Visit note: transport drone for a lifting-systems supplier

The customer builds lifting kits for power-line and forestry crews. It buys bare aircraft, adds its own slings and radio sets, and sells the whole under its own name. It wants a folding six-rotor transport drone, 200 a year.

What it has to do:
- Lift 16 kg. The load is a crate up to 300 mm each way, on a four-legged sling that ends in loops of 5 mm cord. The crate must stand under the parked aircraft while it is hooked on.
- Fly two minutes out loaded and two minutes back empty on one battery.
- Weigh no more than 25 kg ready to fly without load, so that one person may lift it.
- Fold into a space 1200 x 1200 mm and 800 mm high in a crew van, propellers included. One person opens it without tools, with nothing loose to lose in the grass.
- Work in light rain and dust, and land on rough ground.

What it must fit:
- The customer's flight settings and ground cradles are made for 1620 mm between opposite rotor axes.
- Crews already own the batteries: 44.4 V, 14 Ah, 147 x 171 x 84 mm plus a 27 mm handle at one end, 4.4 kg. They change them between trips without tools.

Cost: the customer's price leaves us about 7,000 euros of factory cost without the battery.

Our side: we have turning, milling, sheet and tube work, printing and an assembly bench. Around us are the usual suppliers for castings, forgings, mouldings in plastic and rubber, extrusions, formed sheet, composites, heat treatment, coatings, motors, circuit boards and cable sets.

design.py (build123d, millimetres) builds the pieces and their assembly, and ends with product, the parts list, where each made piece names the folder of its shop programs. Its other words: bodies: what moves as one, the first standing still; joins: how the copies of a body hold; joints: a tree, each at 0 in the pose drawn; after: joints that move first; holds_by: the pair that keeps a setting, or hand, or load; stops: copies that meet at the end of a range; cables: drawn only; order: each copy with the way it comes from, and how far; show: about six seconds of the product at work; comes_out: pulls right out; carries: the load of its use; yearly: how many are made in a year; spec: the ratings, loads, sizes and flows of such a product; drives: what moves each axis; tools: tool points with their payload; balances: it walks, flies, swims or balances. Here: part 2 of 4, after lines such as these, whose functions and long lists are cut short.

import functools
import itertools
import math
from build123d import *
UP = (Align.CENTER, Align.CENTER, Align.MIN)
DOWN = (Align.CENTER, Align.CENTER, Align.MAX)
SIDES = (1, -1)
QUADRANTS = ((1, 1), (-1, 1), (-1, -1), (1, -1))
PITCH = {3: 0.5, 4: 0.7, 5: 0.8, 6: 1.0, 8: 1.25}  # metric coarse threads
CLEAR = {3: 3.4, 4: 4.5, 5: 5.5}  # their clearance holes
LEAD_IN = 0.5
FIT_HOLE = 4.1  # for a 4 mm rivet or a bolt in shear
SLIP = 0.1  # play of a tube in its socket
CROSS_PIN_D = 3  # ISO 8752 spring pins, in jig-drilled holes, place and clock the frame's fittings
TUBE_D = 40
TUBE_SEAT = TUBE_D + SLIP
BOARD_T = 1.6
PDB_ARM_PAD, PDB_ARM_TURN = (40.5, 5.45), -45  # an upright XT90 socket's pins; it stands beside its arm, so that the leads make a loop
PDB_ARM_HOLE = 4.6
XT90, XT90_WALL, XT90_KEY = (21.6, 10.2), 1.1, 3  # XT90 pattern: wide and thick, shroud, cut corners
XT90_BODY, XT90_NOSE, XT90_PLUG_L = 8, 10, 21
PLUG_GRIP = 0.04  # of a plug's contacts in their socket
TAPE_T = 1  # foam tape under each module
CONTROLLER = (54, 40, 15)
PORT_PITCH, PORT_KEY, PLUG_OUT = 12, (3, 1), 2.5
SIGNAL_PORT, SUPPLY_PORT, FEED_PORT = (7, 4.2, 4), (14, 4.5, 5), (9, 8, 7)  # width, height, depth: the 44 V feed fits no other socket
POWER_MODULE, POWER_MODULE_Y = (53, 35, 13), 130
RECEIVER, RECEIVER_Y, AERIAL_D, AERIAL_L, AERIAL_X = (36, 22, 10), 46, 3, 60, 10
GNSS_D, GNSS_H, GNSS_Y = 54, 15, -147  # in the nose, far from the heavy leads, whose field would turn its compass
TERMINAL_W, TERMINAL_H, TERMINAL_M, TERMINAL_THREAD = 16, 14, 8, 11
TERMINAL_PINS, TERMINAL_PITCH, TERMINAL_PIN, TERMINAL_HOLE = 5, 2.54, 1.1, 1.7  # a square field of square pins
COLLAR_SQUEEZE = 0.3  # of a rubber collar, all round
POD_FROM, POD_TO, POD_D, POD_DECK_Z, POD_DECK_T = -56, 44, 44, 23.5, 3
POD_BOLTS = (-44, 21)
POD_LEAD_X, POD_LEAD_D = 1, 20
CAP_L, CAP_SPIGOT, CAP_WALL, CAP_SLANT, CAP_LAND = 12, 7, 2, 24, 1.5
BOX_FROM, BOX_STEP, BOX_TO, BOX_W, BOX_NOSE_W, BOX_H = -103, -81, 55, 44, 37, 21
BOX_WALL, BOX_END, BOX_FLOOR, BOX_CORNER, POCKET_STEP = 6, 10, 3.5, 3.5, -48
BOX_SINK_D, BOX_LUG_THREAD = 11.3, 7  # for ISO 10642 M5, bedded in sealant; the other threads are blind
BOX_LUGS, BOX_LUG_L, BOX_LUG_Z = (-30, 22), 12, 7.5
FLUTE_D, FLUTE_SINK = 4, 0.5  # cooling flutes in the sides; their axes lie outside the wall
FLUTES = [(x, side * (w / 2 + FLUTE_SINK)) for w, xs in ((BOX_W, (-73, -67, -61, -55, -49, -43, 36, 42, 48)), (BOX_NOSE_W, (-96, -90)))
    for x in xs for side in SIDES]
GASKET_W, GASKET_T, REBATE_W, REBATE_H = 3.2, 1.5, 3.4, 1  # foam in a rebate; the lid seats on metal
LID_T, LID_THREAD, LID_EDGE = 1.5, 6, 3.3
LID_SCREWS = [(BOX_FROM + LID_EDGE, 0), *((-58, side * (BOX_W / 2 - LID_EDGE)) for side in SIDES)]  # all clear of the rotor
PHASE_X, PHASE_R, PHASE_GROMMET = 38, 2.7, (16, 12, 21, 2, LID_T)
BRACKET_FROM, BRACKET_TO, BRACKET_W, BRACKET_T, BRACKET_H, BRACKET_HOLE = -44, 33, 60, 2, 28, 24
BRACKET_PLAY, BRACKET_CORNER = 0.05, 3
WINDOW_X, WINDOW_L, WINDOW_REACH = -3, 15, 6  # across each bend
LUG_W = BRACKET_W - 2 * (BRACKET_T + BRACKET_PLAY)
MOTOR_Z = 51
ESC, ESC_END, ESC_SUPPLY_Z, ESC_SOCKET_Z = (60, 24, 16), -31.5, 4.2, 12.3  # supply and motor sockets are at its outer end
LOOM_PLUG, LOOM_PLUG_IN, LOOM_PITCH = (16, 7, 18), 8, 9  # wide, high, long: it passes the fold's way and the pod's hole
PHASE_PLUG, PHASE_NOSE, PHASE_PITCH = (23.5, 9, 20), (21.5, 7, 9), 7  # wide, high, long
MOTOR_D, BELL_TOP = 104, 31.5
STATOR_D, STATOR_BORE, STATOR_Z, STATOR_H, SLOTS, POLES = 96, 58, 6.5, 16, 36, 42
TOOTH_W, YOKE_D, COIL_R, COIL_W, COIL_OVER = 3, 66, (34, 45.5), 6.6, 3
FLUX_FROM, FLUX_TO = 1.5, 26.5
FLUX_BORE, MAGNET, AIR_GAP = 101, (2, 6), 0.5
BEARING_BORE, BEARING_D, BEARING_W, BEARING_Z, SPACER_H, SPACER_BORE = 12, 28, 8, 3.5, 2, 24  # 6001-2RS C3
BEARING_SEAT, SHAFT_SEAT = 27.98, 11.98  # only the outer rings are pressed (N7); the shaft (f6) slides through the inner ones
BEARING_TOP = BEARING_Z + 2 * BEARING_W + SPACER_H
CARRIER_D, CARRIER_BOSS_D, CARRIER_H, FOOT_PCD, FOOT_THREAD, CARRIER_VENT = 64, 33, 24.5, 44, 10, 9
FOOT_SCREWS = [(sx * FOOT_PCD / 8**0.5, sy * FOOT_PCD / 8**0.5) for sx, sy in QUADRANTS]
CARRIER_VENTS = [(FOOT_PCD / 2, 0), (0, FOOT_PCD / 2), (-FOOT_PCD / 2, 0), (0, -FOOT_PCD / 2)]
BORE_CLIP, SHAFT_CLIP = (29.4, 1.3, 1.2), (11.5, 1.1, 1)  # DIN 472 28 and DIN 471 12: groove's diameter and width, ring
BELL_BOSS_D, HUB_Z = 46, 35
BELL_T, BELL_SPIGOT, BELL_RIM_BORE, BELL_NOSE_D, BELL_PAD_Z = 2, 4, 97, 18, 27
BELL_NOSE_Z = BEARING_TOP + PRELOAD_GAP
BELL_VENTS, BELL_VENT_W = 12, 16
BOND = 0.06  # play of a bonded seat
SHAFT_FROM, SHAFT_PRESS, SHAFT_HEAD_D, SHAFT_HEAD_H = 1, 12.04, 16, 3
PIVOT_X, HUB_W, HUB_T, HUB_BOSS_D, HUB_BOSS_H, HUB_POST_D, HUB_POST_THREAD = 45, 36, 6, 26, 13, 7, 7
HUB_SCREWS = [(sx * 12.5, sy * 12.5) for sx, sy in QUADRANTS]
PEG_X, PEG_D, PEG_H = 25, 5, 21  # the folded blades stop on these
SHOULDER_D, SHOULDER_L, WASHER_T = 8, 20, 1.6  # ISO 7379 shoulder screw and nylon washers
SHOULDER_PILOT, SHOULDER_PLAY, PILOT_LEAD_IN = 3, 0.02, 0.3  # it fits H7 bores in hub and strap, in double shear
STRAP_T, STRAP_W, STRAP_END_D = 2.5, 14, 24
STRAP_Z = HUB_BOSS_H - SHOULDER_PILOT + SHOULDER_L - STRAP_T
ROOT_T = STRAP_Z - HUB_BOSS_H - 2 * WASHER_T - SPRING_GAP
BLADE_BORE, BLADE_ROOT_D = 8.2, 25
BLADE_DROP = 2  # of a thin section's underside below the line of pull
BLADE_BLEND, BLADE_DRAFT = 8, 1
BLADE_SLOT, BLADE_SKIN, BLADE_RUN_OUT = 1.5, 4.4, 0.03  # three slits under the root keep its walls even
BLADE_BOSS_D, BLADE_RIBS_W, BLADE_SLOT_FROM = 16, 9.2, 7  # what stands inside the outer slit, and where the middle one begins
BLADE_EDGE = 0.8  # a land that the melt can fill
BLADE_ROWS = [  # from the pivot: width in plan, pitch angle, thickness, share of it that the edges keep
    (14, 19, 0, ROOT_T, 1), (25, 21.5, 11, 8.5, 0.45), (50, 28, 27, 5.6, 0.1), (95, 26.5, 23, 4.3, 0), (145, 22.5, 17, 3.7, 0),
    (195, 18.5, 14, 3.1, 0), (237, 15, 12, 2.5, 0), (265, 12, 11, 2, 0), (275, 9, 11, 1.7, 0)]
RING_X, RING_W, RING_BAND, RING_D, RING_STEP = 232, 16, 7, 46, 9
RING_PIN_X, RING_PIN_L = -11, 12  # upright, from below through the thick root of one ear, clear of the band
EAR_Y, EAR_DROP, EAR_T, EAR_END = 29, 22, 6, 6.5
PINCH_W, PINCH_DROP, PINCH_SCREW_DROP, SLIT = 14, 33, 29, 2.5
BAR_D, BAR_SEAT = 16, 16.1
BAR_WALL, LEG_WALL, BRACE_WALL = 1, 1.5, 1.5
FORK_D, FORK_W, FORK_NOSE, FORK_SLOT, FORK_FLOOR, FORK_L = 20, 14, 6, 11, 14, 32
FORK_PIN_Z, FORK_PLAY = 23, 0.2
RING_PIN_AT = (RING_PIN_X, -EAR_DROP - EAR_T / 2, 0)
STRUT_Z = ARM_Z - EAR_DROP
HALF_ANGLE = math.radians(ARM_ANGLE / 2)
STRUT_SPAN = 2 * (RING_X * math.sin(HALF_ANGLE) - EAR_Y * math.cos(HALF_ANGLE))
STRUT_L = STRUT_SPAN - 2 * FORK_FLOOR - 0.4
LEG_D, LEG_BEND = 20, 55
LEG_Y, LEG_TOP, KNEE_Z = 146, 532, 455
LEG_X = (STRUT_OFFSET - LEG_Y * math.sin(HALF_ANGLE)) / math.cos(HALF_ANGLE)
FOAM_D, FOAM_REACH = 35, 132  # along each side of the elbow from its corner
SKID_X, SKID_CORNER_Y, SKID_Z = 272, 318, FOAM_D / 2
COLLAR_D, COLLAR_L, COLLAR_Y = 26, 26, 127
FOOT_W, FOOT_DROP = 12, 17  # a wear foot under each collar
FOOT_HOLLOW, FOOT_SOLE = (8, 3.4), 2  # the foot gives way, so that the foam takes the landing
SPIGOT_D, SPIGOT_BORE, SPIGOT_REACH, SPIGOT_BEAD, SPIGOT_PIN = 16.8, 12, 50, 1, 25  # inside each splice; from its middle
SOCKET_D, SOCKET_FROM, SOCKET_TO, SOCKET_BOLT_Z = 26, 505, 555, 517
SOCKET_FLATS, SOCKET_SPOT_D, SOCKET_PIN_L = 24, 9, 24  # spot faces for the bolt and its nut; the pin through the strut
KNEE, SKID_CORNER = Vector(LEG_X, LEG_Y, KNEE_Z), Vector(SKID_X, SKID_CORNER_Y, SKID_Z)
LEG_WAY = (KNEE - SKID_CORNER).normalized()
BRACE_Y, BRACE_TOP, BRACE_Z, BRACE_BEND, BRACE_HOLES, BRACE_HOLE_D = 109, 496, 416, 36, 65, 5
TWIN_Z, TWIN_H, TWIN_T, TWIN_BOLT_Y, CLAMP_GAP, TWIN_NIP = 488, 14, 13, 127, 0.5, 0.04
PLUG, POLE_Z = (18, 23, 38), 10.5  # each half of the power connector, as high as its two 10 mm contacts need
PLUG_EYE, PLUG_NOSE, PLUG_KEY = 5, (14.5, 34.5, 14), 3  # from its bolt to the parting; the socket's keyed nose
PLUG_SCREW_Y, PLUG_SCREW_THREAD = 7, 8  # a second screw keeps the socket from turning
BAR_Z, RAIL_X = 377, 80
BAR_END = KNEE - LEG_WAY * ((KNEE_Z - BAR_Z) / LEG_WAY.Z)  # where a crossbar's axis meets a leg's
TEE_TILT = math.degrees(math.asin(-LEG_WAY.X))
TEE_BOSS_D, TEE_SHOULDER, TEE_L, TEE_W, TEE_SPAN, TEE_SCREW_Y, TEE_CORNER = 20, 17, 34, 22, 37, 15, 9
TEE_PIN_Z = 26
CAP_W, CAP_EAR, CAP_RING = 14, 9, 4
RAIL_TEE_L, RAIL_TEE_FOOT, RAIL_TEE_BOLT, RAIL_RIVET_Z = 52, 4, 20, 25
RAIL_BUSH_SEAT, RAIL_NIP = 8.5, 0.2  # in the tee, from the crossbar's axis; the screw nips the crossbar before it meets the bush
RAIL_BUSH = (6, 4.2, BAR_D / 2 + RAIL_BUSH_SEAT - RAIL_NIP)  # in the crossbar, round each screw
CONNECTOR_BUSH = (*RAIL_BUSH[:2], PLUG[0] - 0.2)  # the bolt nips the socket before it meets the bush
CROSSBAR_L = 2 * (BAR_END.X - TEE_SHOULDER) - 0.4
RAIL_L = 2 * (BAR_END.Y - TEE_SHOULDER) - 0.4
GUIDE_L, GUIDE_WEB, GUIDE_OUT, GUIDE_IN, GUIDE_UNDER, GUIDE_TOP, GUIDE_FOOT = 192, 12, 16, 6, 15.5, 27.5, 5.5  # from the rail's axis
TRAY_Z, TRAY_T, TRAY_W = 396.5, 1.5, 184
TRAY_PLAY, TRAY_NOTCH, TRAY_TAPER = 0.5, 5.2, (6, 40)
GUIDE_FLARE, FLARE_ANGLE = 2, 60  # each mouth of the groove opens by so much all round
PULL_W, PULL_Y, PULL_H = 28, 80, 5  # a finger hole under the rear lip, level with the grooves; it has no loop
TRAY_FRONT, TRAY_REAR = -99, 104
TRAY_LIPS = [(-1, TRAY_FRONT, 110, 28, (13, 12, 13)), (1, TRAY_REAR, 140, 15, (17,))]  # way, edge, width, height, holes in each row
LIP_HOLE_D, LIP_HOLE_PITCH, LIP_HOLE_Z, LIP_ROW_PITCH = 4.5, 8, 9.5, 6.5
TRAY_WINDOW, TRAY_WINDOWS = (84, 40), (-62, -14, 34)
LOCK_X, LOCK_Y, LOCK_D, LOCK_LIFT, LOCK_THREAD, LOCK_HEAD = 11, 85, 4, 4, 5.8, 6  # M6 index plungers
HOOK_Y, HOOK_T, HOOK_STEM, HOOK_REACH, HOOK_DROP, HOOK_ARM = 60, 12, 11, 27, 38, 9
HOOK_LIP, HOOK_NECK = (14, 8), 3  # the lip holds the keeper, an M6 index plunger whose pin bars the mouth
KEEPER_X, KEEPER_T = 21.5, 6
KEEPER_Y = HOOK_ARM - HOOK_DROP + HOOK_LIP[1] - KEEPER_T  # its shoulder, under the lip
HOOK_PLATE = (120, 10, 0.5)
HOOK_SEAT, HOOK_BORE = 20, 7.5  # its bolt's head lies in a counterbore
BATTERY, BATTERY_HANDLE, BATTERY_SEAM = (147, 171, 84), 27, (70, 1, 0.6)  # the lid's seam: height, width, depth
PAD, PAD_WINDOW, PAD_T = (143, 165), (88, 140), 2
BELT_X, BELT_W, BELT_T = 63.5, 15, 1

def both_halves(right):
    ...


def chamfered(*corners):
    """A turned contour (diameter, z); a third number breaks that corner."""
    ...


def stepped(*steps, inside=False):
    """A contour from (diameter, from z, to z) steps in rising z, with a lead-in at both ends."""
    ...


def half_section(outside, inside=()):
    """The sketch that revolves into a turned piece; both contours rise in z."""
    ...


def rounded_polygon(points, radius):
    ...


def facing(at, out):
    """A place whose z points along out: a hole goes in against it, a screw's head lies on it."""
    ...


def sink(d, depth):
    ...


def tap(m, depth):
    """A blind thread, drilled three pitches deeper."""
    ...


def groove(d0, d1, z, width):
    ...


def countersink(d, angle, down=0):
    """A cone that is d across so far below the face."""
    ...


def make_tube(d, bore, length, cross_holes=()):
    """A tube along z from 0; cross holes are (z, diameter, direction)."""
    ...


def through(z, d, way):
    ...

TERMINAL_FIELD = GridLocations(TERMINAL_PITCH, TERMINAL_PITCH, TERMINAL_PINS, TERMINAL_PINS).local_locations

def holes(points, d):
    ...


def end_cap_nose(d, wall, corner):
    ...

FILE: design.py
def make_end_cap():
    """Its spigot points to -z; the underside of the nose, toward -y, is cut back."""
    spigot = TUBE_D / 2
    with BuildPart() as cap:
        add(end_cap_nose(POD_D, 0, 1.5))
        Cone(spigot - 0.08, spigot, CAP_SPIGOT, align=DOWN)
        add(end_cap_nose(TUBE_D - 2 * CAP_WALL, CAP_WALL, 0.8), mode=Mode.SUBTRACT)
        Cone(spigot - CAP_WALL + 0.15, spigot - CAP_WALL, CAP_SPIGOT, align=DOWN, mode=Mode.SUBTRACT)
    return cap.part


def box_points(nose, step, tail, wall=0):
    """Right half of the controller box in plan, so much inside its sides."""
    return [(nose, BOX_NOSE_W / 2 - wall), (step - 3, BOX_NOSE_W / 2 - wall), (step + 3, BOX_W / 2 - wall), (tail, BOX_W / 2 - wall)]


def mirrored_in_y(points):
    return [*((x, -y) for x, y in points), *reversed(points)]


def box_outline():
    *nose, tail = box_points(BOX_FROM, BOX_STEP, BOX_TO)
    lugs = [(x + dx * BOX_LUG_L / 2, y) for x in BOX_LUGS
        for dx, y in ((-1.8, BOX_W / 2), (-1, LUG_W / 2), (1, LUG_W / 2), (1.8, BOX_W / 2))]
    return rounded_polygon(mirrored_in_y([*nose, *lugs, tail]), BOX_CORNER)


def box_pocket(wider=0):
    points = box_points(BOX_FROM + BOX_END - wider, POCKET_STEP - wider / 3, BOX_TO - BOX_WALL + wider, BOX_WALL - wider)
    return rounded_polygon(mirrored_in_y(points), BOX_CORNER)


def make_controller_box():
    with BuildPart() as box:
        extrude(box_outline(), amount=BOX_H)
        extrude(Pos(0, 0, BOX_FLOOR) * box_pocket(), amount=BOX_H, mode=Mode.SUBTRACT)
        extrude(Pos(0, 0, BOX_H - REBATE_H) * box_pocket(REBATE_W), amount=REBATE_H, mode=Mode.SUBTRACT)
        with Locations(*[(x, 0, BOX_FLOOR) for x in POD_BOLTS]):
            sink(CLEAR[5], BOX_FLOOR)
            countersink(BOX_SINK_D, 90)
        with Locations((POD_LEAD_X, 0)):
            Hole(POD_LEAD_D / 2)
        with Locations(*FLUTES):
            Hole(FLUTE_D / 2)
        with Locations(*[(x, y, BOX_H) for x, y in LID_SCREWS]):
            tap(3, LID_THREAD)
        with Locations(*[facing((x, side * LUG_W / 2, BOX_LUG_Z), (0, side, 0)) for x in BOX_LUGS for side in SIDES]):
            tap(4, BOX_LUG_THREAD)
    return box.part


def make_box_gasket():
    with BuildPart() as gasket:
        with BuildSketch():
            add(box_pocket(GASKET_W))
            add(box_pocket(), mode=Mode.SUBTRACT)
        extrude(amount=GASKET_T)
    return gasket.part


def make_box_lid():
    with BuildPart() as lid:
        with BuildSketch():
            add(box_outline())
            holes(LID_SCREWS, CLEAR[3])
            holes([(PHASE_X, 0)], PHASE_GROMMET[0])
        extrude(amount=LID_T)
    return lid.part


def make_motor_bracket():
    """A channel whose back is z = 0."""
    with BuildPart() as bracket:
        with BuildSketch(Plane.YZ.offset(BRACKET_FROM)):
            with Locations((0, -BRACKET_H)):
                RectangleRounded(BRACKET_W, 2 * BRACKET_H, 2 * BRACKET_T)
                RectangleRounded(BRACKET_W - 2 * BRACKET_T, 2 * (BRACKET_H - BRACKET_T), BRACKET_T, mode=Mode.SUBTRACT)
                Rectangle(2 * BRACKET_W, 2 * BRACKET_H, align=(Align.CENTER, Align.MAX), mode=Mode.SUBTRACT)
        extrude(amount=BRACKET_TO - BRACKET_FROM)
        fillet(bracket.edges().filter_by(Axis.Y).group_by(Axis.Z)[0], BRACKET_CORNER)
        with Locations(*[(WINDOW_X, side * BRACKET_W / 2, 0) for side in SIDES]):
            Box(WINDOW_L, 2 * WINDOW_REACH, 2 * WINDOW_REACH, mode=Mode.SUBTRACT)
        sink(BRACKET_HOLE, BRACKET_T)
        with Locations(*FOOT_SCREWS):
            sink(CLEAR[4], BRACKET_T)
        with Locations(*[facing((x, BRACKET_W / 2, POD_DECK_Z + BOX_LUG_Z - MOTOR_Z), (0, 1, 0)) for x in BOX_LUGS]):
            sink(CLEAR[4], BRACKET_W)
    return bracket.part


# Motor

STATOR_TOP = STATOR_Z + STATOR_H
CARRIER_OUTSIDE = chamfered((CARRIER_D - 1, 0), (CARRIER_D, LEAD_IN), (CARRIER_D, STATOR_Z), (STATOR_BORE - BOND, STATOR_Z),
    (STATOR_BORE - BOND, STATOR_TOP, LEAD_IN), (CARRIER_BOSS_D, STATOR_TOP), (CARRIER_BOSS_D, CARRIER_H))
CARRIER_INSIDE = [(SPACER_BORE, 0), (SPACER_BORE, BEARING_Z), (BEARING_SEAT, BEARING_Z), (BEARING_SEAT, CARRIER_H - LEAD_IN),
    (BEARING_SEAT + 1, CARRIER_H)]
SPACER_OUTSIDE = [(BEARING_D - SLIP, 0), (BEARING_D - SLIP, SPACER_H)]
SPACER_INSIDE = [(SPACER_BORE, 0), (SPACER_BORE, SPACER_H)]
SHAFT_OUTSIDE = stepped((SHAFT_SEAT, SHAFT_FROM, BELL_NOSE_Z - LEAD_IN), (SHAFT_PRESS, BELL_NOSE_Z, HUB_Z),
    (SHAFT_HEAD_D - 0.04, HUB_Z, HUB_Z + SHAFT_HEAD_H))
BELL_FROM = FLUX_TO - BELL_SPIGOT
BELL_OUTSIDE = chamfered((FLUX_BORE - BOND - 1, BELL_FROM), (FLUX_BORE - BOND, BELL_FROM + LEAD_IN), (FLUX_BORE - BOND, FLUX_TO),
    (MOTOR_D, FLUX_TO), (MOTOR_D, BELL_TOP, 0.8), (BELL_BOSS_D, BELL_TOP), (BELL_BOSS_D, HUB_Z - LEAD_IN), (BELL_BOSS_D - 1, HUB_Z))
BELL_INSIDE = [(BELL_RIM_BORE, BELL_FROM), (BELL_RIM_BORE, BELL_TOP - BELL_T), (BELL_BOSS_D, BELL_TOP - BELL_T), (BELL_BOSS_D, BELL_PAD_Z),
    (BELL_NOSE_D, BELL_PAD_Z), (BELL_NOSE_D, BELL_NOSE_Z), (BEARING_BORE, BELL_NOSE_Z), (BEARING_BORE, HUB_Z - LEAD_IN),
    (BEARING_BORE + 1, HUB_Z)]


def make_stator_carrier():
    with BuildPart() as carrier:
        revolve(half_section(CARRIER_OUTSIDE, CARRIER_INSIDE), Axis.Z)
        groove(SPACER_BORE, BORE_CLIP[0], BEARING_TOP, BORE_CLIP[1])
        with Locations(*CARRIER_VENTS):
            Hole(CARRIER_VENT / 2)
        with Locations(*[facing((x, y, 0), (0, 0, -1)) for x, y in FOOT_SCREWS]):
            tap(4, FOOT_THREAD)
    return carrier.part


def make_bearing_spacer():
    with BuildPart() as spacer:
        revolve(half_section(SPACER_OUTSIDE, SPACER_INSIDE), Axis.Z)
    return spacer.part


def make_rotor_shaft():
    """Its head centres the propeller hub and carries the thrust."""
    with BuildPart() as shaft:
        revolve(half_section(SHAFT_OUTSIDE), Axis.Z)
        groove(SHAFT_CLIP[0], SHAFT_HEAD_D, BEARING_Z - SHAFT_CLIP[1], SHAFT_CLIP[1])
    return shaft.part


def make_rotor_bell():
    with BuildPart() as bell:
        revolve(half_section(BELL_OUTSIDE, BELL_INSIDE), Axis.Z)
        with BuildSketch(Plane.XY.offset(BELL_TOP - BELL_T)):
            with PolarLocations(FLUX_BORE / 2, BELL_VENTS):
                Rectangle(12, BELL_VENT_W)
        extrude(amount=-BELL_TOP, mode=Mode.SUBTRACT)
        with Locations(*HUB_SCREWS):
            Hole(4 / 2)
    return bell.part


def stator_teeth():
    with BuildSketch() as teeth:
        with PolarLocations((YOKE_D + STATOR_D) / 4 - 1, SLOTS):
            Rectangle((STATOR_D - YOKE_D) / 2, TOOTH_W)
    return teeth.sketch


def make_stator_stack():
    with BuildPart() as stack:
        with BuildSketch(Plane.XY.offset(STATOR_Z)):
            Circle(YOKE_D / 2)
            add(stator_teeth())
            with PolarLocations(STATOR_D / 2 - 0.9, SLOTS):
                Rectangle(1.6, 2 * TOOTH_W)
            Circle(STATOR_BORE / 2, mode=Mode.SUBTRACT)
        extrude(amount=STATOR_H)
    return stack.part


def make_stator_windings():
    with BuildPart() as windings:
        with PolarLocations(sum(COIL_R) / 2, SLOTS):
            with Locations((0, 0, STATOR_Z + STATOR_H / 2)):
                Box(COIL_R[1] - COIL_R[0], COIL_W, STATOR_H + 2 * COIL_OVER)
        extrude(Pos(0, 0, STATOR_Z) * stator_teeth(), amount=STATOR_H, mode=Mode.SUBTRACT)
    return windings.part


def make_magnet_ring():
    with BuildPart() as ring:
        revolve(half_section([(MOTOR_D - 1, FLUX_FROM), (MOTOR_D, FLUX_FROM + LEAD_IN), (MOTOR_D, FLUX_TO)],
            [(FLUX_BORE, FLUX_FROM), (FLUX_BORE, FLUX_TO)]), Axis.Z)
        with BuildSketch(Plane.XY.offset(STATOR_Z - 0.3)):
            with PolarLocations(STATOR_D / 2 + AIR_GAP, POLES):
                Rectangle(MAGNET[0] + 0.2, MAGNET[1], align=(Align.MIN, Align.CENTER))
        extrude(amount=STATOR_H)
    return ring.part


# Propeller

def hub_outline():
    reach = PIVOT_X + HUB_BOSS_D / 2
    with BuildSketch() as outline:
        SlotOverall(2 * reach, HUB_BOSS_D)
        Polygon(*both_halves([(HUB_W / 2, -HUB_W / 2), (HUB_W * 0.9, -HUB_BOSS_D / 2), (HUB_W * 0.9, HUB_BOSS_D / 2),
            (HUB_W / 2, HUB_W / 2)]), align=None)
        fillet([v for v in outline.vertices() if abs(v.X) < PIVOT_X - 1], 10)
    return outline.sketch


def make_propeller_hub():
    with BuildPart() as hub:
        extrude(hub_outline(), amount=HUB_T)
        with Locations(*[(side * PIVOT_X, 0) for side in SIDES]):
            Cylinder(HUB_BOSS_D / 2, HUB_BOSS_H, align=UP)
            Hole(6 / 2)
        with Locations(*[(side * PIVOT_X, 0, HUB_BOSS_H) for side in SIDES]):
            sink(SHOULDER_D, SHOULDER_PILOT)
            countersink(SHOULDER_D + 2 * PILOT_LEAD_IN, 90)
        with Locations(*[(side * PEG_X, 0) for side in SIDES]):
            Cylinder(PEG_D / 2, PEG_H, align=UP)
        Cylinder(HUB_POST_D / 2, STRAP_Z, align=UP)
        with Locations((0, 0, STRAP_Z)):
            tap(3, HUB_POST_THREAD)
        with Locations(*HUB_SCREWS):
            Hole(CLEAR[4] / 2)
        Cylinder(SHAFT_HEAD_D / 2, SHAFT_HEAD_H + 0.3, align=UP, mode=Mode.SUBTRACT)
    return hub.part


def hub_strap_outline(bore):
    with BuildSketch() as flat:
        Rectangle(2 * PIVOT_X, STRAP_W)
        with Locations(*[(side * PIVOT_X, 0) for side in SIDES]):
            Circle(STRAP_END_D / 2)
        fillet([v for v in flat.vertices() if abs(v.Y) > 1], 20)
        holes([(side * PIVOT_X, 0) for side in SIDES], bore)
        holes([(0, 0)], CLEAR[3])
    return flat.sketch


def make_hub_strap():
    with BuildPart() as strap:
        extrude(hub_strap_outline(SHOULDER_D), amount=STRAP_T)
    return strap.part


def blade_chord(row, hand):
    """Trailing and leading end of a row's flat underside; hand 1 turns anticlockwise, seen from above."""
    x, width, pitch, thick, _ = row
    rise = width / 2 * math.tan(math.radians(pitch))
    return [Vector(x, hand * side * width / 2, side * rise - max(thick / 2, BLADE_DROP)) for side in (-1, 1)]


def blade_back(row, hand):
    """The edges over a row's chord, from the trailing to the leading end."""
    (trail, lead), (_, width, _, thick, square) = blade_chord(row, hand), row
    land = BLADE_EDGE + square * (thick - BLADE_EDGE)
    lean = land * math.tan(math.radians(BLADE_DRAFT)) / width
    aerofoil = ((0, 0), (0.25, 0.5), (0.5, 0.88), (0.7, 1), (0.88, 0.72), (1, 0))
    back = [trail + (lead - trail) * (lean + share * (1 - 2 * lean)) + Vector(0, 0, land + rise * (thick - land))
        for share, rise in aerofoil]
    return [Edge.make_line(trail, back[0]), Edge.make_spline(back, parameters=[share for share, _ in aerofoil]),
        Edge.make_line(back[-1], lead)]


def blade_section(row, hand):
    trail, lead = blade_chord(row, hand)
    return Wire([*blade_back(row, hand), Edge.make_line(lead, trail)])


def blade_root():
    """The eye blends into the neck at its full thickness."""
    top, lean, (neck, width, *_) = ROOT_T / 2, 0.2, BLADE_ROWS[0]
    with BuildPart() as root:
        with BuildSketch(Plane.XY.offset(-top)) as eye:
            Circle(BLADE_ROOT_D / 2)
            Rectangle(neck + 1, width, align=(Align.MIN, Align.CENTER))
            fillet([v for v in eye.vertices() if 0 < v.X < BLADE_ROOT_D / 2 - 1], BLADE_BLEND)
        extrude(amount=ROOT_T, taper=BLADE_DRAFT)
        split(bisect_by=Plane.YZ.offset(neck), keep=Keep.BOTTOM)
        revolve(half_section([(BLADE_BORE + lean / 2, -top), (BLADE_BORE, -BLADE_DROP), (BLADE_BORE + lean, top)]), Axis.Z,
            mode=Mode.SUBTRACT)
    return root.part


def blade_span(hand):
    return Solid.make_loft([blade_section(row, hand) for row in BLADE_ROWS])


def blade_slots():
    """One slit runs round the boss and out along both sides of the neck; another parts the two ribs inside it."""
    neck, reach = BLADE_ROWS[0][0], BLADE_ROWS[3][0]
    with BuildSketch() as slots:
        for wider, mode in ((BLADE_SLOT, Mode.ADD), (0, Mode.SUBTRACT)):
            with BuildSketch(mode=mode) as keyhole:
                Circle(BLADE_BOSS_D / 2 + wider)
                Rectangle(reach, BLADE_RIBS_W + 2 * wider, align=(Align.MIN, Align.CENTER))
                fillet([v for v in keyhole.vertices() if 0 < v.X < neck and abs(v.Y) > 1], 2 * BLADE_BLEND - wider)
        with Locations(((BLADE_SLOT_FROM + reach) / 2, 0)):
            SlotOverall(reach - BLADE_SLOT_FROM, BLADE_SLOT)
    return slots.sketch


def blade_core(hand):
    """The slits lie along the pull. The skin over them thickens outward, so that they run out without a step."""
    neck = BLADE_ROWS[0][0]
    with BuildPart() as core:
        add(Solid.make_loft([Pos(0, 0, -BLADE_SKIN - BLADE_RUN_OUT * (row[0] - neck)) * blade_section(row, hand) for row in BLADE_ROWS]))
        with Locations((neck, 0, -BLADE_SKIN)):
            Box(neck + BLADE_ROOT_D, BLADE_ROOT_D, ROOT_T, align=(Align.MAX, Align.CENTER, Align.CENTER))
        extrude(Pos(0, 0, -ROOT_T) * blade_slots(), amount=2 * ROOT_T, taper=BLADE_DRAFT / 1.5, mode=Mode.INTERSECT)
    return core.part


def make_blade(hand):
    """Eye and neck carry 1.8 kN of pull at full throttle: 35 MPa, and 19 in loaded hover, where the moist nylon breaks at 80 to 105.
    Blades are paired by weight within 0.1 g, and each rotor is balanced with its pair."""
    with BuildPart() as blade:
        add(blade_root())
        add(blade_span(hand))
        add(blade_core(hand), mode=Mode.SUBTRACT)
    return blade.part


def make_blade_ccw():
    return make_blade(1)


def make_blade_cw():
    return make_blade(-1)


# Arm rings and struts

def arm_ring_outline():
    ear_top, ear_under = EAR_T / 2 - EAR_DROP, -EAR_T / 2 - EAR_DROP
    with BuildSketch() as outline:
        Circle(RING_D / 2)
        with Locations((0, -EAR_DROP)):
            Rectangle(2 * (EAR_Y + EAR_END), EAR_T)
        with Locations((0, ear_top)):
            Rectangle(RING_D - 10, 10, align=(Align.CENTER, Align.MIN))
        with Locations((0, ear_under)):
            Rectangle(PINCH_W, PINCH_DROP + ear_under, align=(Align.CENTER, Align.MAX))
        fillet([v for v in outline.vertices() if v.Y < -1], 2.2)
    return outline.sketch

def make_arm_ring():
    """A slit collar on the arm, axis z; a strut is bolted to either ear. Its screw is set with thread lock, at 0.6 N m."""
    with BuildPart() as ring:
        extrude(Pos(0, 0, -RING_W / 2) * arm_ring_outline(), amount=RING_W)
        chamfer(ring.edges().group_by(Axis.Z)[-1], LEAD_IN)
        with Locations((0, -RING_STEP, RING_W / 2 - RING_BAND)):
            Box(RING_D + 2, RING_D, RING_W, align=(Align.CENTER, Align.MIN, Align.MAX), mode=Mode.SUBTRACT)
        Hole(TUBE_SEAT / 2)
        with Locations((0, 0, RING_W / 2)):
            countersink(TUBE_SEAT + 2 * LEAD_IN, 90)
        with Locations(facing(RING_PIN_AT, (0, -1, 0))):
            sink(CROSS_PIN_D, RING_PIN_L)
        Box(SLIT, PINCH_DROP, RING_W, align=(Align.CENTER, Align.MAX, Align.CENTER), mode=Mode.SUBTRACT)
        with Locations(*[facing((side * EAR_Y, EAR_T / 2 - EAR_DROP, 0), (0, 1, 0)) for side in SIDES]):
            sink(CLEAR[4], EAR_T)
        with Locations(facing((PINCH_W / 2, -PINCH_SCREW_DROP, 0), (1, 0, 0))):
            sink(CLEAR[3], PINCH_W / 2)
            sink(3, PINCH_W)
    return ring.part


FORK_OUTSIDE = [(FORK_D - 5, -FORK_NOSE), (FORK_D, 2.5 - FORK_NOSE), (FORK_D, FORK_L - LEAD_IN), (FORK_D - 1, FORK_L)]
FORK_INSIDE = [(0, -FORK_NOSE), (0, FORK_FLOOR), (BAR_SEAT, FORK_FLOOR), (BAR_SEAT, FORK_L - LEAD_IN), (BAR_SEAT + 1, FORK_L)]


def make_strut_fork():
    """Its bolt lies along y through the origin, the strut's socket along +z."""
    with BuildPart() as fork:
        revolve(half_section(FORK_OUTSIDE, FORK_INSIDE), Axis.Z)
        with Locations((0, 0, FORK_SLOT)):
            Box(FORK_D, EAR_T + FORK_PLAY, FORK_L, align=DOWN, mode=Mode.SUBTRACT)
        with Locations(*[(0, side * (FORK_W + FORK_D) / 2, FORK_NOSE) for side in SIDES]):
            Box(FORK_D, FORK_D, FORK_L, align=DOWN, mode=Mode.SUBTRACT)
        with Locations(facing((0, FORK_W / 2, 0), (0, 1, 0))):
            sink(FIT_HOLE, FORK_W)
        with Locations(facing((0, FORK_D / 2, FORK_PIN_Z), (0, 1, 0))):
            sink(CROSS_PIN_D, FORK_D)
    return fork.part


STRUT_FROM = (STRUT_SPAN - STRUT_L) / 2
STRUT_PINS = [(FORK_PIN_Z - STRUT_FROM, (0, 1, 0)), (STRUT_SPAN - FORK_PIN_Z - STRUT_FROM, (0, 1, 0)),
    ((LEG_Y - EAR_Y) / math.cos(HALF_ANGLE) - STRUT_FROM, (1, 0, 0))]  # forks, leg socket


def make_strut():
    return make_tube(BAR_D, BAR_D - 2 * LEG_WALL, STRUT_L, [hole for z, way in STRUT_PINS for hole in through(z, CROSS_PIN_D, way)])


# Landing gear

LEG_SOCKET_OUTSIDE = [(SOCKET_D - 1, SOCKET_FROM - STRUT_Z), (SOCKET_D, SOCKET_FROM + LEAD_IN - STRUT_Z),
    (SOCKET_D, SOCKET_TO - 2 - STRUT_Z), (SOCKET_D - 4, SOCKET_TO - STRUT_Z)]
LEG_SOCKET_INSIDE = [(LEG_D + SLIP + 1, SOCKET_FROM - STRUT_Z), (LEG_D + SLIP, SOCKET_FROM + LEAD_IN - STRUT_Z),
    (LEG_D + SLIP, LEG_TOP - STRUT_Z), (0, LEG_TOP - STRUT_Z), (0, SOCKET_TO - STRUT_Z)]
SPIGOT_END = SPIGOT_BEAD + SPIGOT_REACH
SPIGOT_OUTSIDE = stepped((SPIGOT_D, -SPIGOT_END, -SPIGOT_BEAD), (LEG_D, -SPIGOT_BEAD, SPIGOT_BEAD), (SPIGOT_D, SPIGOT_BEAD, SPIGOT_END))
LEG_PATH = [Vector(LEG_X, LEG_Y, LEG_TOP), KNEE, SKID_CORNER, Vector(SKID_X, COLLAR_Y + SPIGOT_BEAD, SKID_Z)]
BRACE_PATH = [Vector(0, y, z) for y, z in ((-BRACE_Y, BRACE_TOP), (-BRACE_Y, BRACE_Z), (BRACE_Y, BRACE_Z), (BRACE_Y, BRACE_TOP))]
SKID_L = 2 * (COLLAR_Y - SPIGOT_BEAD)
SKID_PINS = [SKID_L / 2 + side * (COLLAR_Y - SPIGOT_PIN) for side in SIDES]


def make_leg_socket():
    """The strut passes along x through the origin, the leg comes from -z."""
    with BuildPart() as socket:
        revolve(half_section(LEG_SOCKET_OUTSIDE, LEG_SOCKET_INSIDE), Axis.Z)
        with Locations(facing((SOCKET_D / 2, 0, 0), (1, 0, 0))):
            sink(BAR_SEAT, SOCKET_D)
        with Locations(facing((0, SOCKET_D / 2, 0), (0, 1, 0))):
            sink(CROSS_PIN_D, SOCKET_D)
        with Locations(*[facing((side * SOCKET_D / 2, 0, SOCKET_BOLT_Z - STRUT_Z), (side, 0, 0)) for side in SIDES]):
            sink(FIT_HOLE, SOCKET_D / 2)
            sink(SOCKET_SPOT_D, (SOCKET_D - SOCKET_FLATS) / 2)
    return socket.part


def bent_tube(corners, radius, d, bore):
    with BuildPart() as tube:
        with BuildLine() as path:
            FilletPolyline(*corners, radius=radius)
        with BuildSketch(Plane(corners[0], z_dir=corners[1] - corners[0])):
            Circle(d / 2)
            Circle(bore / 2, mode=Mode.SUBTRACT)
        sweep(path=path.line)
    return tube.part


def leg_path(hand):
    return [Vector(p.X, hand * p.Y, p.Z) for p in LEG_PATH]


def strut_way(sx, sy):
    """Along the strut in that quadrant, from the side arm to the end arm."""
    return Vector(-sx * math.sin(HALF_ANGLE), sy * math.cos(HALF_ANGLE), 0)


def make_leg(hand):
    with BuildPart() as leg:
        add(bent_tube(leg_path(hand), LEG_BEND, LEG_D, LEG_D - 2 * LEG_WALL))
        way = strut_way(1, hand)
        with Locations(facing(Vector(LEG_X, hand * LEG_Y, SOCKET_BOLT_Z) + way * LEG_D, way)):
            sink(FIT_HOLE, 2 * LEG_D)
        with Locations(facing((SKID_X + LEG_D, hand * (COLLAR_Y + SPIGOT_PIN), SKID_Z), (1, 0, 0))):
            sink(CROSS_PIN_D, 2 * LEG_D)
    return leg.part


def make_leg_a():
    return make_leg(1)


def make_leg_b():
    return make_leg(-1)


def make_elbow_sleeve():
    """Foam tube as it lies on an elbow in the xy plane, with the corner at the origin."""
    angle = LEG_WAY.get_angle(Vector(0, -1, 0))
    return bent_tube([Vector(FOAM_REACH, 0, 0), Vector(), Vector(FOAM_REACH, 0, 0).rotate(Axis.Z, angle)], LEG_BEND, FOAM_D, LEG_D)


def make_skid():
    return make_tube(LEG_D, LEG_D - 2 * LEG_WALL, SKID_L, [hole for z in SKID_PINS for hole in through(z, CROSS_PIN_D, (1, 0, 0))])


def make_skid_spigot():
    """Bonded and pinned into leg and skid, it is as strong in bending as they are. The pins lie level, in the neutral plane."""
    with BuildPart() as spigot:
        revolve(half_section(SPIGOT_OUTSIDE, [(SPIGOT_BORE, -SPIGOT_END), (SPIGOT_BORE, SPIGOT_END)]), Axis.Z)
        with Locations(*[facing((SPIGOT_D / 2, 0, side * SPIGOT_PIN), (1, 0, 0)) for side in SIDES]):
            sink(CROSS_PIN_D, SPIGOT_D)
    return spigot.part


def make_skid_collar():
    """A rubber cuff over the splice; its hollow foot points to -y."""
    with BuildPart() as collar:
        with BuildSketch() as section:
            Circle(COLLAR_D / 2)
            Rectangle(FOOT_W, FOOT_DROP, align=(Align.CENTER, Align.MAX))
            fillet([v for v in section.vertices() if v.Y < -1], 2.2)
            Circle(LEG_D / 2 - COLLAR_SQUEEZE, mode=Mode.SUBTRACT)
            with Locations((0, FOOT_SOLE + FOOT_HOLLOW[1] / 2 - FOOT_DROP)):
                SlotOverall(*FOOT_HOLLOW, mode=Mode.SUBTRACT)
        extrude(amount=COLLAR_L / 2, both=True)
    return collar.part


def make_side_brace():
    with BuildPart() as brace:
        add(bent_tube(BRACE_PATH, BRACE_BEND, BAR_D, BAR_D - 2 * BRACE_WALL))
        with Locations(*[(0, side * BRACE_HOLES, BRACE_Z + BAR_D) for side in SIDES]):
            sink(BRACE_HOLE_D, 2 * BAR_D)
    return brace.part


def twin_clamp_outline():
    leg, brace = LEG_Y - TWIN_BOLT_Y, BRACE_Y - TWIN_BOLT_Y
    with BuildSketch() as outline:
        with Locations((0, brace - BAR_D / 2 - 4)):
            RectangleRounded(2 * TWIN_T, leg - brace + (BAR_D + LEG_D) / 2 + 7, 11, align=(Align.CENTER, Align.MIN))
        holes([(0, leg)], LEG_D - TWIN_NIP)
        holes([(0, brace)], BAR_D - TWIN_NIP)
        split(bisect_by=Plane.YZ.offset(CLAMP_GAP))
    return outline.sketch


def twin_clamp_half(hole):
    """One of two halves that hold a leg and a brace side by side; the screw lies along x."""
    with BuildPart() as jaw:
        extrude(twin_clamp_outline(), amount=TWIN_H / 2, both=True)
        with Locations(facing((TWIN_T, 0, 0), (1, 0, 0))):
            sink(hole, TWIN_T)
    return jaw.part


def make_twin_clamp_jaw():
    return twin_clamp_half(CLEAR[4])


def make_connector_jaw():
    with BuildPart() as jaw:
        add(make_twin_clamp_jaw())
        with Locations(facing((TWIN_T, PLUG_SCREW_Y, 0), (1, 0, 0))):
            tap(3, PLUG_SCREW_THREAD)
    return jaw.part


def make_twin_clamp_back():
    return twin_clamp_half(4)


# Platform

TEE_FACE = Rot(0, -TEE_TILT, 0)  # x along the leg, z square to the clamp's joint


def tee_flange(length, width, corner=4):
    with BuildSketch() as flange:
        RectangleRounded(length, width, corner)
    return flange.sketch


def tee_boss():
    with Locations((0, 0, TEE_L)):
        Cylinder(TEE_BOSS_D / 2, TEE_L - TEE_SHOULDER, align=DOWN)
    revolve(half_section([(BAR_SEAT, TEE_SHOULDER), (BAR_SEAT, TEE_L - LEAD_IN), (BAR_SEAT + 1, TEE_L)]), Axis.Z, mode=Mode.SUBTRACT)


def make_leg_tee():
    """The crossbar's socket lies along z; the leg crosses the origin at a slant."""
    with BuildPart() as tee:
        extrude(Pos(0, 0, TEE_SHOULDER) * tee_flange(TEE_W, TEE_SPAN, TEE_CORNER), amount=-TEE_L)
        split(bisect_by=Plane(TEE_FACE).offset(CLAMP_GAP))
        tee_boss()
        with Locations(facing((TEE_BOSS_D / 2, 0, TEE_PIN_Z), (1, 0, 0))):
            sink(CROSS_PIN_D, TEE_BOSS_D)
        with Locations(TEE_FACE):
            Cylinder(LEG_D / 2, TEE_SPAN, rotation=(0, 90, 0), mode=Mode.SUBTRACT)
            with Locations(*[(0, side * TEE_SCREW_Y, TEE_L) for side in SIDES]):
                sink(3, TEE_L)
    return tee.part


def tee_cap_outline():
    with BuildSketch() as outline:
        Circle(LEG_D / 2 + CAP_RING)
        RectangleRounded(TEE_SPAN, 2 * CAP_EAR, 1)
        fillet([v for v in outline.vertices() if abs(v.X) < LEG_D / 2 + CAP_RING - 1], 3.2)
        Circle(LEG_D / 2, mode=Mode.SUBTRACT)
        split(bisect_by=Plane.ZX.offset(CLAMP_GAP))
    return outline.sketch


def make_tee_cap():
    with BuildPart() as cap:
        extrude(tee_cap_outline(), amount=CAP_W / 2, both=True)
        with Locations(*[facing((side * TEE_SCREW_Y, CAP_EAR, 0), (0, 1, 0)) for side in SIDES]):
            sink(CLEAR[3], CAP_EAR)
    return cap.part


def make_rail_tee():
    """The rail's socket lies along z, the crossbar along x."""
    with BuildPart() as tee:
        extrude(Pos(0, 0, RAIL_TEE_FOOT) * tee_flange(RAIL_TEE_L, TEE_W), amount=TEE_SHOULDER - RAIL_TEE_FOOT)
        tee_boss()
        Cylinder(BAR_D / 2, RAIL_TEE_L, rotation=(0, 90, 0), mode=Mode.SUBTRACT)
        with Locations(*[(side * RAIL_TEE_BOLT, 0) for side in SIDES]):
            Hole(4 / 2)
            Cylinder((RAIL_BUSH[0] + SLIP) / 2, RAIL_BUSH_SEAT, align=UP, mode=Mode.SUBTRACT)
        with Locations(facing((TEE_BOSS_D / 2, 0, RAIL_RIVET_Z), (1, 0, 0))):
            sink(FIT_HOLE, TEE_BOSS_D / 2)
    return tee.part


CROSSBAR_HOLES = [CROSSBAR_L / 2 + a * RAIL_X + b * RAIL_TEE_BOLT for a, b in QUADRANTS]
CROSSBAR_PINS = [CROSSBAR_L / 2 + side * (BAR_END.X - TEE_PIN_Z) for side in SIDES]
CROSSBAR_PIN_WAY = tuple(Vector(LEG_WAY.Y, LEG_WAY.Z).normalized())  # gives the tees the legs' lean
RAIL_HOLES = [RAIL_L / 2 + side * HOOK_Y for side in SIDES]
RAIL_RIVETS = [RAIL_L / 2 + side * (BAR_END.Y - RAIL_RIVET_Z) for side in SIDES]


def make_crossbar():
    return make_tube(BAR_D, BAR_D - 2 * BAR_WALL, CROSSBAR_L,
        [*(hole for z in CROSSBAR_HOLES for hole in through(z, RAIL_BUSH[0] + SLIP, (1, 0, 0))),
            *(hole for z in CROSSBAR_PINS for hole in through(z, CROSS_PIN_D, CROSSBAR_PIN_WAY))])


def make_rail_bush():
    return make_tube(*RAIL_BUSH)


def make_connector_bush():
    return make_tube(*CONNECTOR_BUSH)


def make_rail():
    return make_tube(BAR_D, BAR_D - 2 * LEG_WALL, RAIL_L,
        [*(hole for z in RAIL_HOLES for hole in through(z, CLEAR[4], (0, 1, 0))), *((z, FIT_HOLE, (1, 0, 0)) for z in RAIL_RIVETS)])


GROOVE_LOW, GROOVE_H, GROOVE_BACK = TRAY_Z - BAR_Z, TRAY_T + TRAY_PLAY, TRAY_W / 2 - RAIL_X + TRAY_PLAY
FLARE_R, FLARE_END = GROOVE_H / 2 + GUIDE_FLARE, (GROOVE_BACK - GROOVE_H / 2, GROOVE_LOW + GROOVE_H / 2)
FLARE_DEPTH = FLARE_R / math.tan(math.radians(FLARE_ANGLE / 2))


def guide_section():
    low, high, back, web = GROOVE_LOW, GROOVE_LOW + GROOVE_H, GROOVE_BACK, GUIDE_WEB / 2
    with BuildSketch() as section:
        add(rounded_polygon([(-web, GUIDE_FOOT - 2), (web, GUIDE_FOOT - 2), (web, GUIDE_UNDER), (GUIDE_OUT, GUIDE_UNDER),
            (GUIDE_OUT, GUIDE_TOP), (GUIDE_IN, GUIDE_TOP), (GUIDE_IN, high), (back, high), (back, low), (-web, low)], 0.5))
        Circle(BAR_D / 2, mode=Mode.SUBTRACT)
        split(bisect_by=Plane.ZX.offset(GUIDE_FOOT + 0.5))
    return section.sketch


def make_tray_guide():
    """Extruded along z; it sits on the rail with its groove toward -x."""
    with BuildPart() as guide:
        extrude(guide_section(), amount=GUIDE_L / 2, both=True)
        for side in SIDES:
            with BuildSketch(Plane((*FLARE_END, side * GUIDE_L / 2), (0, side, 0), (1, 0, 0))) as flare:
                Polygon((-FLARE_R, 0), (0, -FLARE_DEPTH), (FLARE_R, 0), align=None)
            extrude(flare.sketch, amount=-2 * GUIDE_OUT, mode=Mode.SUBTRACT)
            with Locations(Plane((*FLARE_END, side * GUIDE_L / 2), (0, 1, 0), (0, 0, side))):
                countersink(2 * FLARE_R, FLARE_ANGLE)
        with Locations(*[facing((0, GUIDE_TOP, side * HOOK_Y), (0, 1, 0)) for side in SIDES]):
            sink(4, GUIDE_TOP)
        with Locations(*[facing((LOCK_X, GUIDE_TOP, side * LOCK_Y), (0, 1, 0)) for side in SIDES]):
            sink(6, GUIDE_TOP)
    return guide.part


def hook_outline():
    back, throat, top = -HOOK_STEM / 2, HOOK_STEM / 2, -GUIDE_FOOT - 0.5
    roof, seat, lip = top - HOOK_ARM, HOOK_ARM - HOOK_DROP, HOOK_REACH - HOOK_LIP[0]
    hollows = [(lip, seat), (throat, seat), (throat, roof)]
    with BuildSketch() as outline:
        Polygon((back, top), (back, -HOOK_DROP), (lip + HOOK_NECK, -HOOK_DROP), (lip + HOOK_NECK, KEEPER_Y), (HOOK_REACH, KEEPER_Y),
            (HOOK_REACH, seat + HOOK_LIP[1]), (lip, seat + HOOK_LIP[1]),
            *hollows, (HOOK_REACH, roof), (HOOK_REACH, top), align=None)
        fillet([v for v in outline.vertices() if (v.X, v.Y) not in hollows], 0.8)
        fillet([v for v in outline.vertices() if (v.X, v.Y) in hollows], 2.5)
    return outline.sketch


def make_load_hook():
    """The rail's axis is x; the hook hangs toward -y and opens toward +x."""
    with BuildPart() as hook:
        extrude(hook_outline(), amount=HOOK_T / 2, both=True)
        Cylinder(BAR_D / 2, 4 * HOOK_REACH, rotation=(0, 90, 0), mode=Mode.SUBTRACT)
        with Locations(facing((0, -HOOK_DROP, 0), (0, -1, 0))):
            sink(CLEAR[4], HOOK_DROP)
            sink(HOOK_BORE, HOOK_DROP - HOOK_SEAT)
        with Locations(facing((KEEPER_X, KEEPER_Y, 0), (0, -1, 0))):
            sink(6, KEEPER_T)
    return hook.part


def make_hook_plate():
    """It tells the crew to pull the red plug before they hook on a crate."""
    with BuildPart() as plate:
        with BuildSketch():
            RectangleRounded(*HOOK_PLATE[:2], 1)
        extrude(amount=HOOK_PLATE[2])
    return plate.part


BATTERY_Y = TRAY_FRONT + BATTERY[1] / 2


def tray_floor():
    """Its ears stop it against the guides; the plungers drop into its notches."""
    side, ear = TRAY_W / 2, RAIL_X + GUIDE_OUT
    with BuildSketch() as floor:
        Polygon(*both_halves([(side - TRAY_TAPER[0], TRAY_FRONT), (side, TRAY_FRONT + TRAY_TAPER[1]), (side, GUIDE_L / 2),
            (ear, GUIDE_L / 2), (ear, TRAY_REAR - 2), (ear - 2, TRAY_REAR)]), align=None)
        with Locations(*[(s * (RAIL_X + LOCK_X + 3), LOCK_Y) for s in SIDES]):
            SlotCenterToCenter(6, TRAY_NOTCH, mode=Mode.SUBTRACT)
        with Locations(*[(0, y) for y in TRAY_WINDOWS]):
            RectangleRounded(*TRAY_WINDOW, 8, mode=Mode.SUBTRACT)
        with Locations(*[(s * BELT_X, TRAY_FRONT + BATTERY[1] + 2) for s in SIDES]):
            RectangleRounded(BELT_W + 3, 4, 1, mode=Mode.SUBTRACT)
        with Locations((0, PULL_Y)):
            RectangleRounded(PULL_W, 2 * (TRAY_REAR - PULL_Y), 8, align=(Align.CENTER, Align.MIN), mode=Mode.SUBTRACT)
    return floor.sketch


def lip_holes(rows):
    """Staggered rows: across the lip, and height over the tray's underside."""
    return [((k - (count - 1) / 2) * LIP_HOLE_PITCH, LIP_HOLE_Z + row * LIP_ROW_PITCH)
        for row, count in enumerate(rows) for k in range(count)]


def tray_lip(edge, way, width, height):
    """A bend and its upright leg on an edge of the floor that looks toward way * y."""
    with BuildSketch(Plane((0, edge, 2 * TRAY_T), (0, way, 0), (way, 0, 0))) as lip:
        Circle(2 * TRAY_T)
        Circle(TRAY_T, mode=Mode.SUBTRACT)
        Rectangle(height, height, align=(Align.MIN, Align.MAX), mode=Mode.INTERSECT)
        with Locations((TRAY_T, 0)):
            Rectangle(TRAY_T, height - 2 * TRAY_T, align=(Align.MIN, Align.MIN))
    extrude(lip.sketch, amount=width / 2, both=True)


def make_battery_tray():
    with BuildPart() as tray:
        extrude(tray_floor(), amount=TRAY_T)
        for way, edge, width, height, rows in TRAY_LIPS:
            tray_lip(edge, way, width, height)
            with Locations(*[facing((x, edge + way * 2 * TRAY_T, z), (0, way, 0)) for x, z in lip_holes(rows)]):
                sink(LIP_HOLE_D, TRAY_T)
        with Locations((0, TRAY_REAR, 0)):
            Box(PULL_W, 4 * TRAY_T, PULL_H, align=UP, mode=Mode.SUBTRACT)
    return tray.part


def make_battery_pad():
    with BuildPart() as pad:
        with BuildSketch():
            RectangleRounded(*PAD, 5)
            RectangleRounded(*PAD_WINDOW, 8, mode=Mode.SUBTRACT)
        extrude(amount=PAD_T)
    return pad.part


# Bought units

def make_battery():
    """Stands on z = 0, with its handle toward +y."""
    w, length, h = BATTERY
    with BuildPart() as pack:
        Box(w, length, h, align=UP)
        fillet(pack.edges(), 3)
        seam_z, seam_w, seam = BATTERY_SEAM
        with BuildSketch(Plane.XY.offset(seam_z)):
            Rectangle(w, length)
            RectangleRounded(w - 2 * seam, length - 2 * seam, 3 - seam, mode=Mode.SUBTRACT)
        extrude(amount=seam_w, mode=Mode.SUBTRACT)
        with BuildSketch(Plane.XZ.offset(seam - length / 2)):
            add(rounded_polygon(both_halves([(32, 18), (42, h - 8)]), 6))
        extrude(amount=-BATTERY_HANDLE - seam)
        with BuildSketch(Plane.XZ.offset(-length / 2 - BATTERY_HANDLE)):
            add(rounded_polygon(both_halves([(27, 26), (33, 60)]), 4))
        extrude(amount=BATTERY_HANDLE / 2, mode=Mode.SUBTRACT)
        with BuildSketch(Plane.YZ):
            with Locations((length / 2 + 11, 44)):
                SlotOverall(44, 18, rotation=90)
        extrude(amount=w, both=True, mode=Mode.SUBTRACT)
        with Locations((0, 0, h)):
            Box(2 * BELT_X - BELT_W - 14, length - 24, 2, mode=Mode.SUBTRACT)
    return pack.part


def make_battery_strap():
    """Round the battery, which stands on z = 0, and under pad and tray."""
    length, h = BATTERY[1], BATTERY[2] + PAD_T + TRAY_T
    with BuildPart() as strap:
        with BuildSketch(Plane.YZ):
            with Locations((0, BATTERY[2] - h / 2)):
                RectangleRounded(length + 2 * BELT_T, h + 2 * BELT_T, BELT_T)
                Rectangle(length, h, mode=Mode.SUBTRACT)
        extrude(amount=BELT_W / 2, both=True)
        with Locations((0, 22 - length / 2, BATTERY[2])):
            Box(BELT_W + 4, 22, 5, align=UP)
    return strap.part


def keyed_outline(width, height, key):
    """Two corners are cut off, so that a plug goes on one way only."""
    x, y = width / 2, height / 2
    return rounded_polygon([(x, -y), (x, y), (key - x, y), (-x, y - key), (-x, key - y), (key - x, -y)], 0.5)


def power_nose():
    return Plane.XZ.offset(PLUG_EYE) * Pos(-PLUG[0] / 2, 0) * keyed_outline(*PLUG_NOSE[:2], PLUG_KEY)


def make_power_socket():
    """Its bolt lies along x through the origin; the plug comes from -y."""
    with BuildPart() as socket:
        with Locations((0, -PLUG_EYE, 0)):
            Box(*PLUG, align=(Align.MAX, Align.MIN, Align.CENTER))
        fillet(socket.edges().filter_by(Axis.Y), 3)
        extrude(power_nose(), amount=PLUG_NOSE[2], dir=(0, -1, 0))
        with Locations(facing((0, 0, 0), (1, 0, 0))):
            sink(RAIL_BUSH[0] + SLIP, PLUG[0])
        with Locations(facing((0, PLUG_SCREW_Y, 0), (1, 0, 0))):
            sink(3.2, PLUG[0])
    return socket.part


def make_power_plug():
    with BuildPart() as plug:
        with Locations((0, -PLUG_EYE, 0)):
            Box(*PLUG, align=(Align.MAX, Align.MAX, Align.CENTER))
        fillet(plug.edges().filter_by(Axis.Y), 3)
        chamfer(plug.edges().group_by(Axis.Y)[0], 1)
        extrude(power_nose(), amount=PLUG_NOSE[2], dir=(0, -1, 0), mode=Mode.SUBTRACT)
    return plug.part


def xt90_nose(grip=0):
    return keyed_outline(*(size - 2 * XT90_WALL + grip for size in XT90), XT90_KEY - XT90_WALL / 2)


def make_arm_socket():
    """Its shoulder is z = 0; its pins go down into the board."""
    with BuildPart() as socket:
        extrude(keyed_outline(*XT90, XT90_KEY), amount=-XT90_BODY)
        extrude(xt90_nose(PLUG_GRIP), amount=XT90_NOSE)
        with Locations(*[(side * PDB_ARM_PAD[1], 0, -XT90_BODY) for side in SIDES]):
            Cylinder(PDB_ARM_HOLE / 2 - SLIP, 2 * BOARD_T, align=DOWN)
    return socket.part


def make_arm_plug():
    with BuildPart() as plug:
        extrude(keyed_outline(*XT90, XT90_KEY), amount=XT90_PLUG_L)
        extrude(xt90_nose(), amount=XT90_NOSE, mode=Mode.SUBTRACT)
    return plug.part


def make_power_terminal():
    """It hangs under z = 0, with its pins up through the board."""
    with BuildPart() as terminal:
        with BuildSketch():
            RectangleRounded(TERMINAL_W, TERMINAL_W, 1.5)
        extrude(amount=-TERMINAL_H)
        with Locations(*TERMINAL_FIELD):
            Box(TERMINAL_PIN, TERMINAL_PIN, 2 * BOARD_T, align=UP)
        with Locations(facing((0, 0, -TERMINAL_H), (0, 0, -1))):
            sink(TERMINAL_M, TERMINAL_THREAD)
    return terminal.part


def phase_nose(grip=0):
    return keyed_outline(PHASE_NOSE[0] + grip, PHASE_NOSE[1] + grip, 2)


def loom_plug_outline(grip=0):
    return keyed_outline(LOOM_PLUG[0] + grip, LOOM_PLUG[1] + grip, 2)


def make_speed_controller():
    """A potted block with a socket for the loom; over that, its motor socket looks along z from the origin, with y up."""
    length, width, height = ESC
    with BuildPart() as esc:
        with Locations((0, -ESC_SOCKET_Z, 0)):
            Box(width, height, length, align=(Align.CENTER, Align.MIN, Align.MAX))
        fillet(esc.edges().filter_by(Axis.Y).group_by(Axis.Z)[0], 2)
        extrude(phase_nose(PLUG_GRIP), amount=PHASE_NOSE[2])
        extrude(Pos(0, ESC_SUPPLY_Z - ESC_SOCKET_Z) * loom_plug_outline(), amount=-LOOM_PLUG_IN, mode=Mode.SUBTRACT)
    return esc.part


def make_loom_plug():
    with BuildPart() as plug:
        extrude(loom_plug_outline(PLUG_GRIP), amount=LOOM_PLUG[2])
        chamfer(plug.edges().group_by(Axis.Z)[0], 0.3)
    return plug.part


def make_phase_plug():
    with BuildPart() as plug:
        extrude(keyed_outline(*PHASE_PLUG[:2], 2.5), amount=PHASE_PLUG[2])
        extrude(phase_nose(), amount=PHASE_NOSE[2], mode=Mode.SUBTRACT)
    return plug.part


def upright(at, way):
    """A place whose z points along a level direction, with y up."""
    return Plane(Vector(at), Vector(0, 0, 1).cross(Vector(way)), Vector(way)).location


def port(size, x, y, along=0, kind=SIGNAL_PORT):
    """A socket's mouth in the x or y side of a module, and its kind."""
    return upright((x * size[0] / 2 + abs(y) * along, y * size[1] / 2 + abs(x) * along, TAPE_T + size[2] / 2), (x, y, 0)), kind


CONTROLLER_PORTS = [  # arms 1 to 6, supply, GNSS, radio, battery data, lamp
    *(port(CONTROLLER, x, 0, n * PORT_PITCH) for x, n in ((1, 0), (1, 1), (-1, 1), (-1, 0), (-1, -1), (1, -1))),
    port(CONTROLLER, 0, 1, -15, SUPPLY_PORT), port(CONTROLLER, 0, -1), *(port(CONTROLLER, 0, 1, x) for x in (0, 10, 20))]
RECEIVER_PORTS = [port(RECEIVER, 0, -1)]
POWER_MODULE_PORTS = [port(POWER_MODULE, 0, -1, -15, SUPPLY_PORT), port(POWER_MODULE, 0, -1, 8, FEED_PORT)]


def keyed_plug_outline(kind, grip=0):
    with BuildSketch() as outline:
        Rectangle(kind[0] + grip, kind[1] + grip)
        with Locations((0, (kind[1] + PORT_KEY[1]) / 2)):
            Rectangle(*PORT_KEY)
    return outline.sketch


def crimp_plug(kind):
    with BuildPart() as plug:
        extrude(Pos(0, 0, -kind[2]) * keyed_plug_outline(kind, PLUG_GRIP), amount=kind[2] + PLUG_OUT)
        chamfer(plug.edges().group_by(Axis.Z)[0], 0.3)
    return plug.part


def make_module(size, ports):
    """An electronics module on its foam tape, with keyed sockets."""
    with BuildPart() as module:
        with BuildSketch(Plane.XY.offset(TAPE_T)):
            RectangleRounded(*size[:2], 3)
        extrude(amount=size[2])
        chamfer(module.edges().group_by(Axis.Z)[-1], 1)
        Box(size[0] - 6, size[1] - 6, TAPE_T, align=UP)
        for place, kind in ports:
            extrude(place * keyed_plug_outline(kind), amount=-kind[2], mode=Mode.SUBTRACT)
    return module.part


def make_receiver():
    """Its two stiff aerials stand square to each other and reach out past the metal deck."""
    with BuildPart() as receiver:
        add(make_module(RECEIVER, RECEIVER_PORTS))
        with Locations(*[upright((side * AERIAL_X, 0, TAPE_T + RECEIVER[2] + 1), (side, 1, 0)) for side in SIDES]):
            Cylinder(AERIAL_D / 2, AERIAL_L, align=UP)
    return receiver.part


def make_gnss_module():
    with BuildPart() as puck:
        Cylinder(GNSS_D / 2, GNSS_H, align=UP)
        fillet(puck.edges().sort_by(Axis.Z)[-1], 6)
    return puck.part


def make_plunger_body():
    """Its shoulder seats on z = 0."""
    with BuildPart() as body:
        with BuildSketch():
            RegularPolygon(8 / 2, 6, major_radius=False, rotation=30)
        extrude(amount=LOCK_HEAD)
        Cylinder(6 / 2, LOCK_THREAD, align=DOWN)
        Hole(LOCK_D / 2 + 0.03)
        Cylinder(LOCK_D / 2 + 0.8, LOCK_LIFT + 1, align=UP, mode=Mode.SUBTRACT)
    return body.part


def make_plunger_pin():
    tip, eye, ring = -LOCK_THREAD - LOCK_LIFT, LOCK_HEAD + 1.5, 7.5
    with BuildPart() as pin:
        revolve(half_section([(LOCK_D - 1.2, tip), (LOCK_D, tip + 0.6), (LOCK_D, 0), (LOCK_D + 1.4, 0), (LOCK_D + 1.4, 1), (LOCK_D, 1),
            (LOCK_D, eye + 1.5)]), Axis.Z)
        with Locations(Location((0, 0, eye + ring), (90, 0, 0))):
            Torus(ring, 0.6)
    return pin.part


# Standard parts

CAP_HEADS = {3: (5.5, 3, 2.5), 4: (7, 4, 3), 5: (8.5, 5, 4)}  # ISO 4762: diameter, height, key
BUTTON_HEADS = {3: (5.7, 1.65, 2), 4: (7.6, 2.2, 2.5), 5: (9.5, 2.75, 3), 8: (14, 4.4, 5)}  # ISO 7380
LOCK_NUTS = {4: (7, 3.2, 5), 5: (8, 4.7, 6.2)}  # ISO 10511: flats, hexagon's height, height


def hex_socket(top, key, depth):
    with BuildSketch(Plane.XY.offset(top)) as recess:
        RegularPolygon(key / 2, 6, major_radius=False)
    extrude(recess.sketch, amount=-depth, mode=Mode.SUBTRACT)


def shank(m, length):
    return [(m - 1.4 * PITCH[m], -length), (m, 0.7 * PITCH[m] - length), (m, 0)]


@functools.cache
def cap_screw(m, length):
    d, h, key = CAP_HEADS[m]
    with BuildPart() as screw:
        revolve(half_section([*shank(m, length), (d, 0), (d, 0.9 * h), (d - 0.2 * h, h)]), Axis.Z)
        hex_socket(h, key, 0.55 * h)
    return screw.part


@functools.cache
def button_screw(m, length):
    d, h, key = BUTTON_HEADS[m]
    with BuildPart() as screw:
        revolve(half_section([*shank(m, length), (d, 0), (d, 0.15 * h), (0.86 * d, 0.5 * h), (0.46 * d, h)]), Axis.Z)
        hex_socket(h, key, 0.6 * h)
    return screw.part
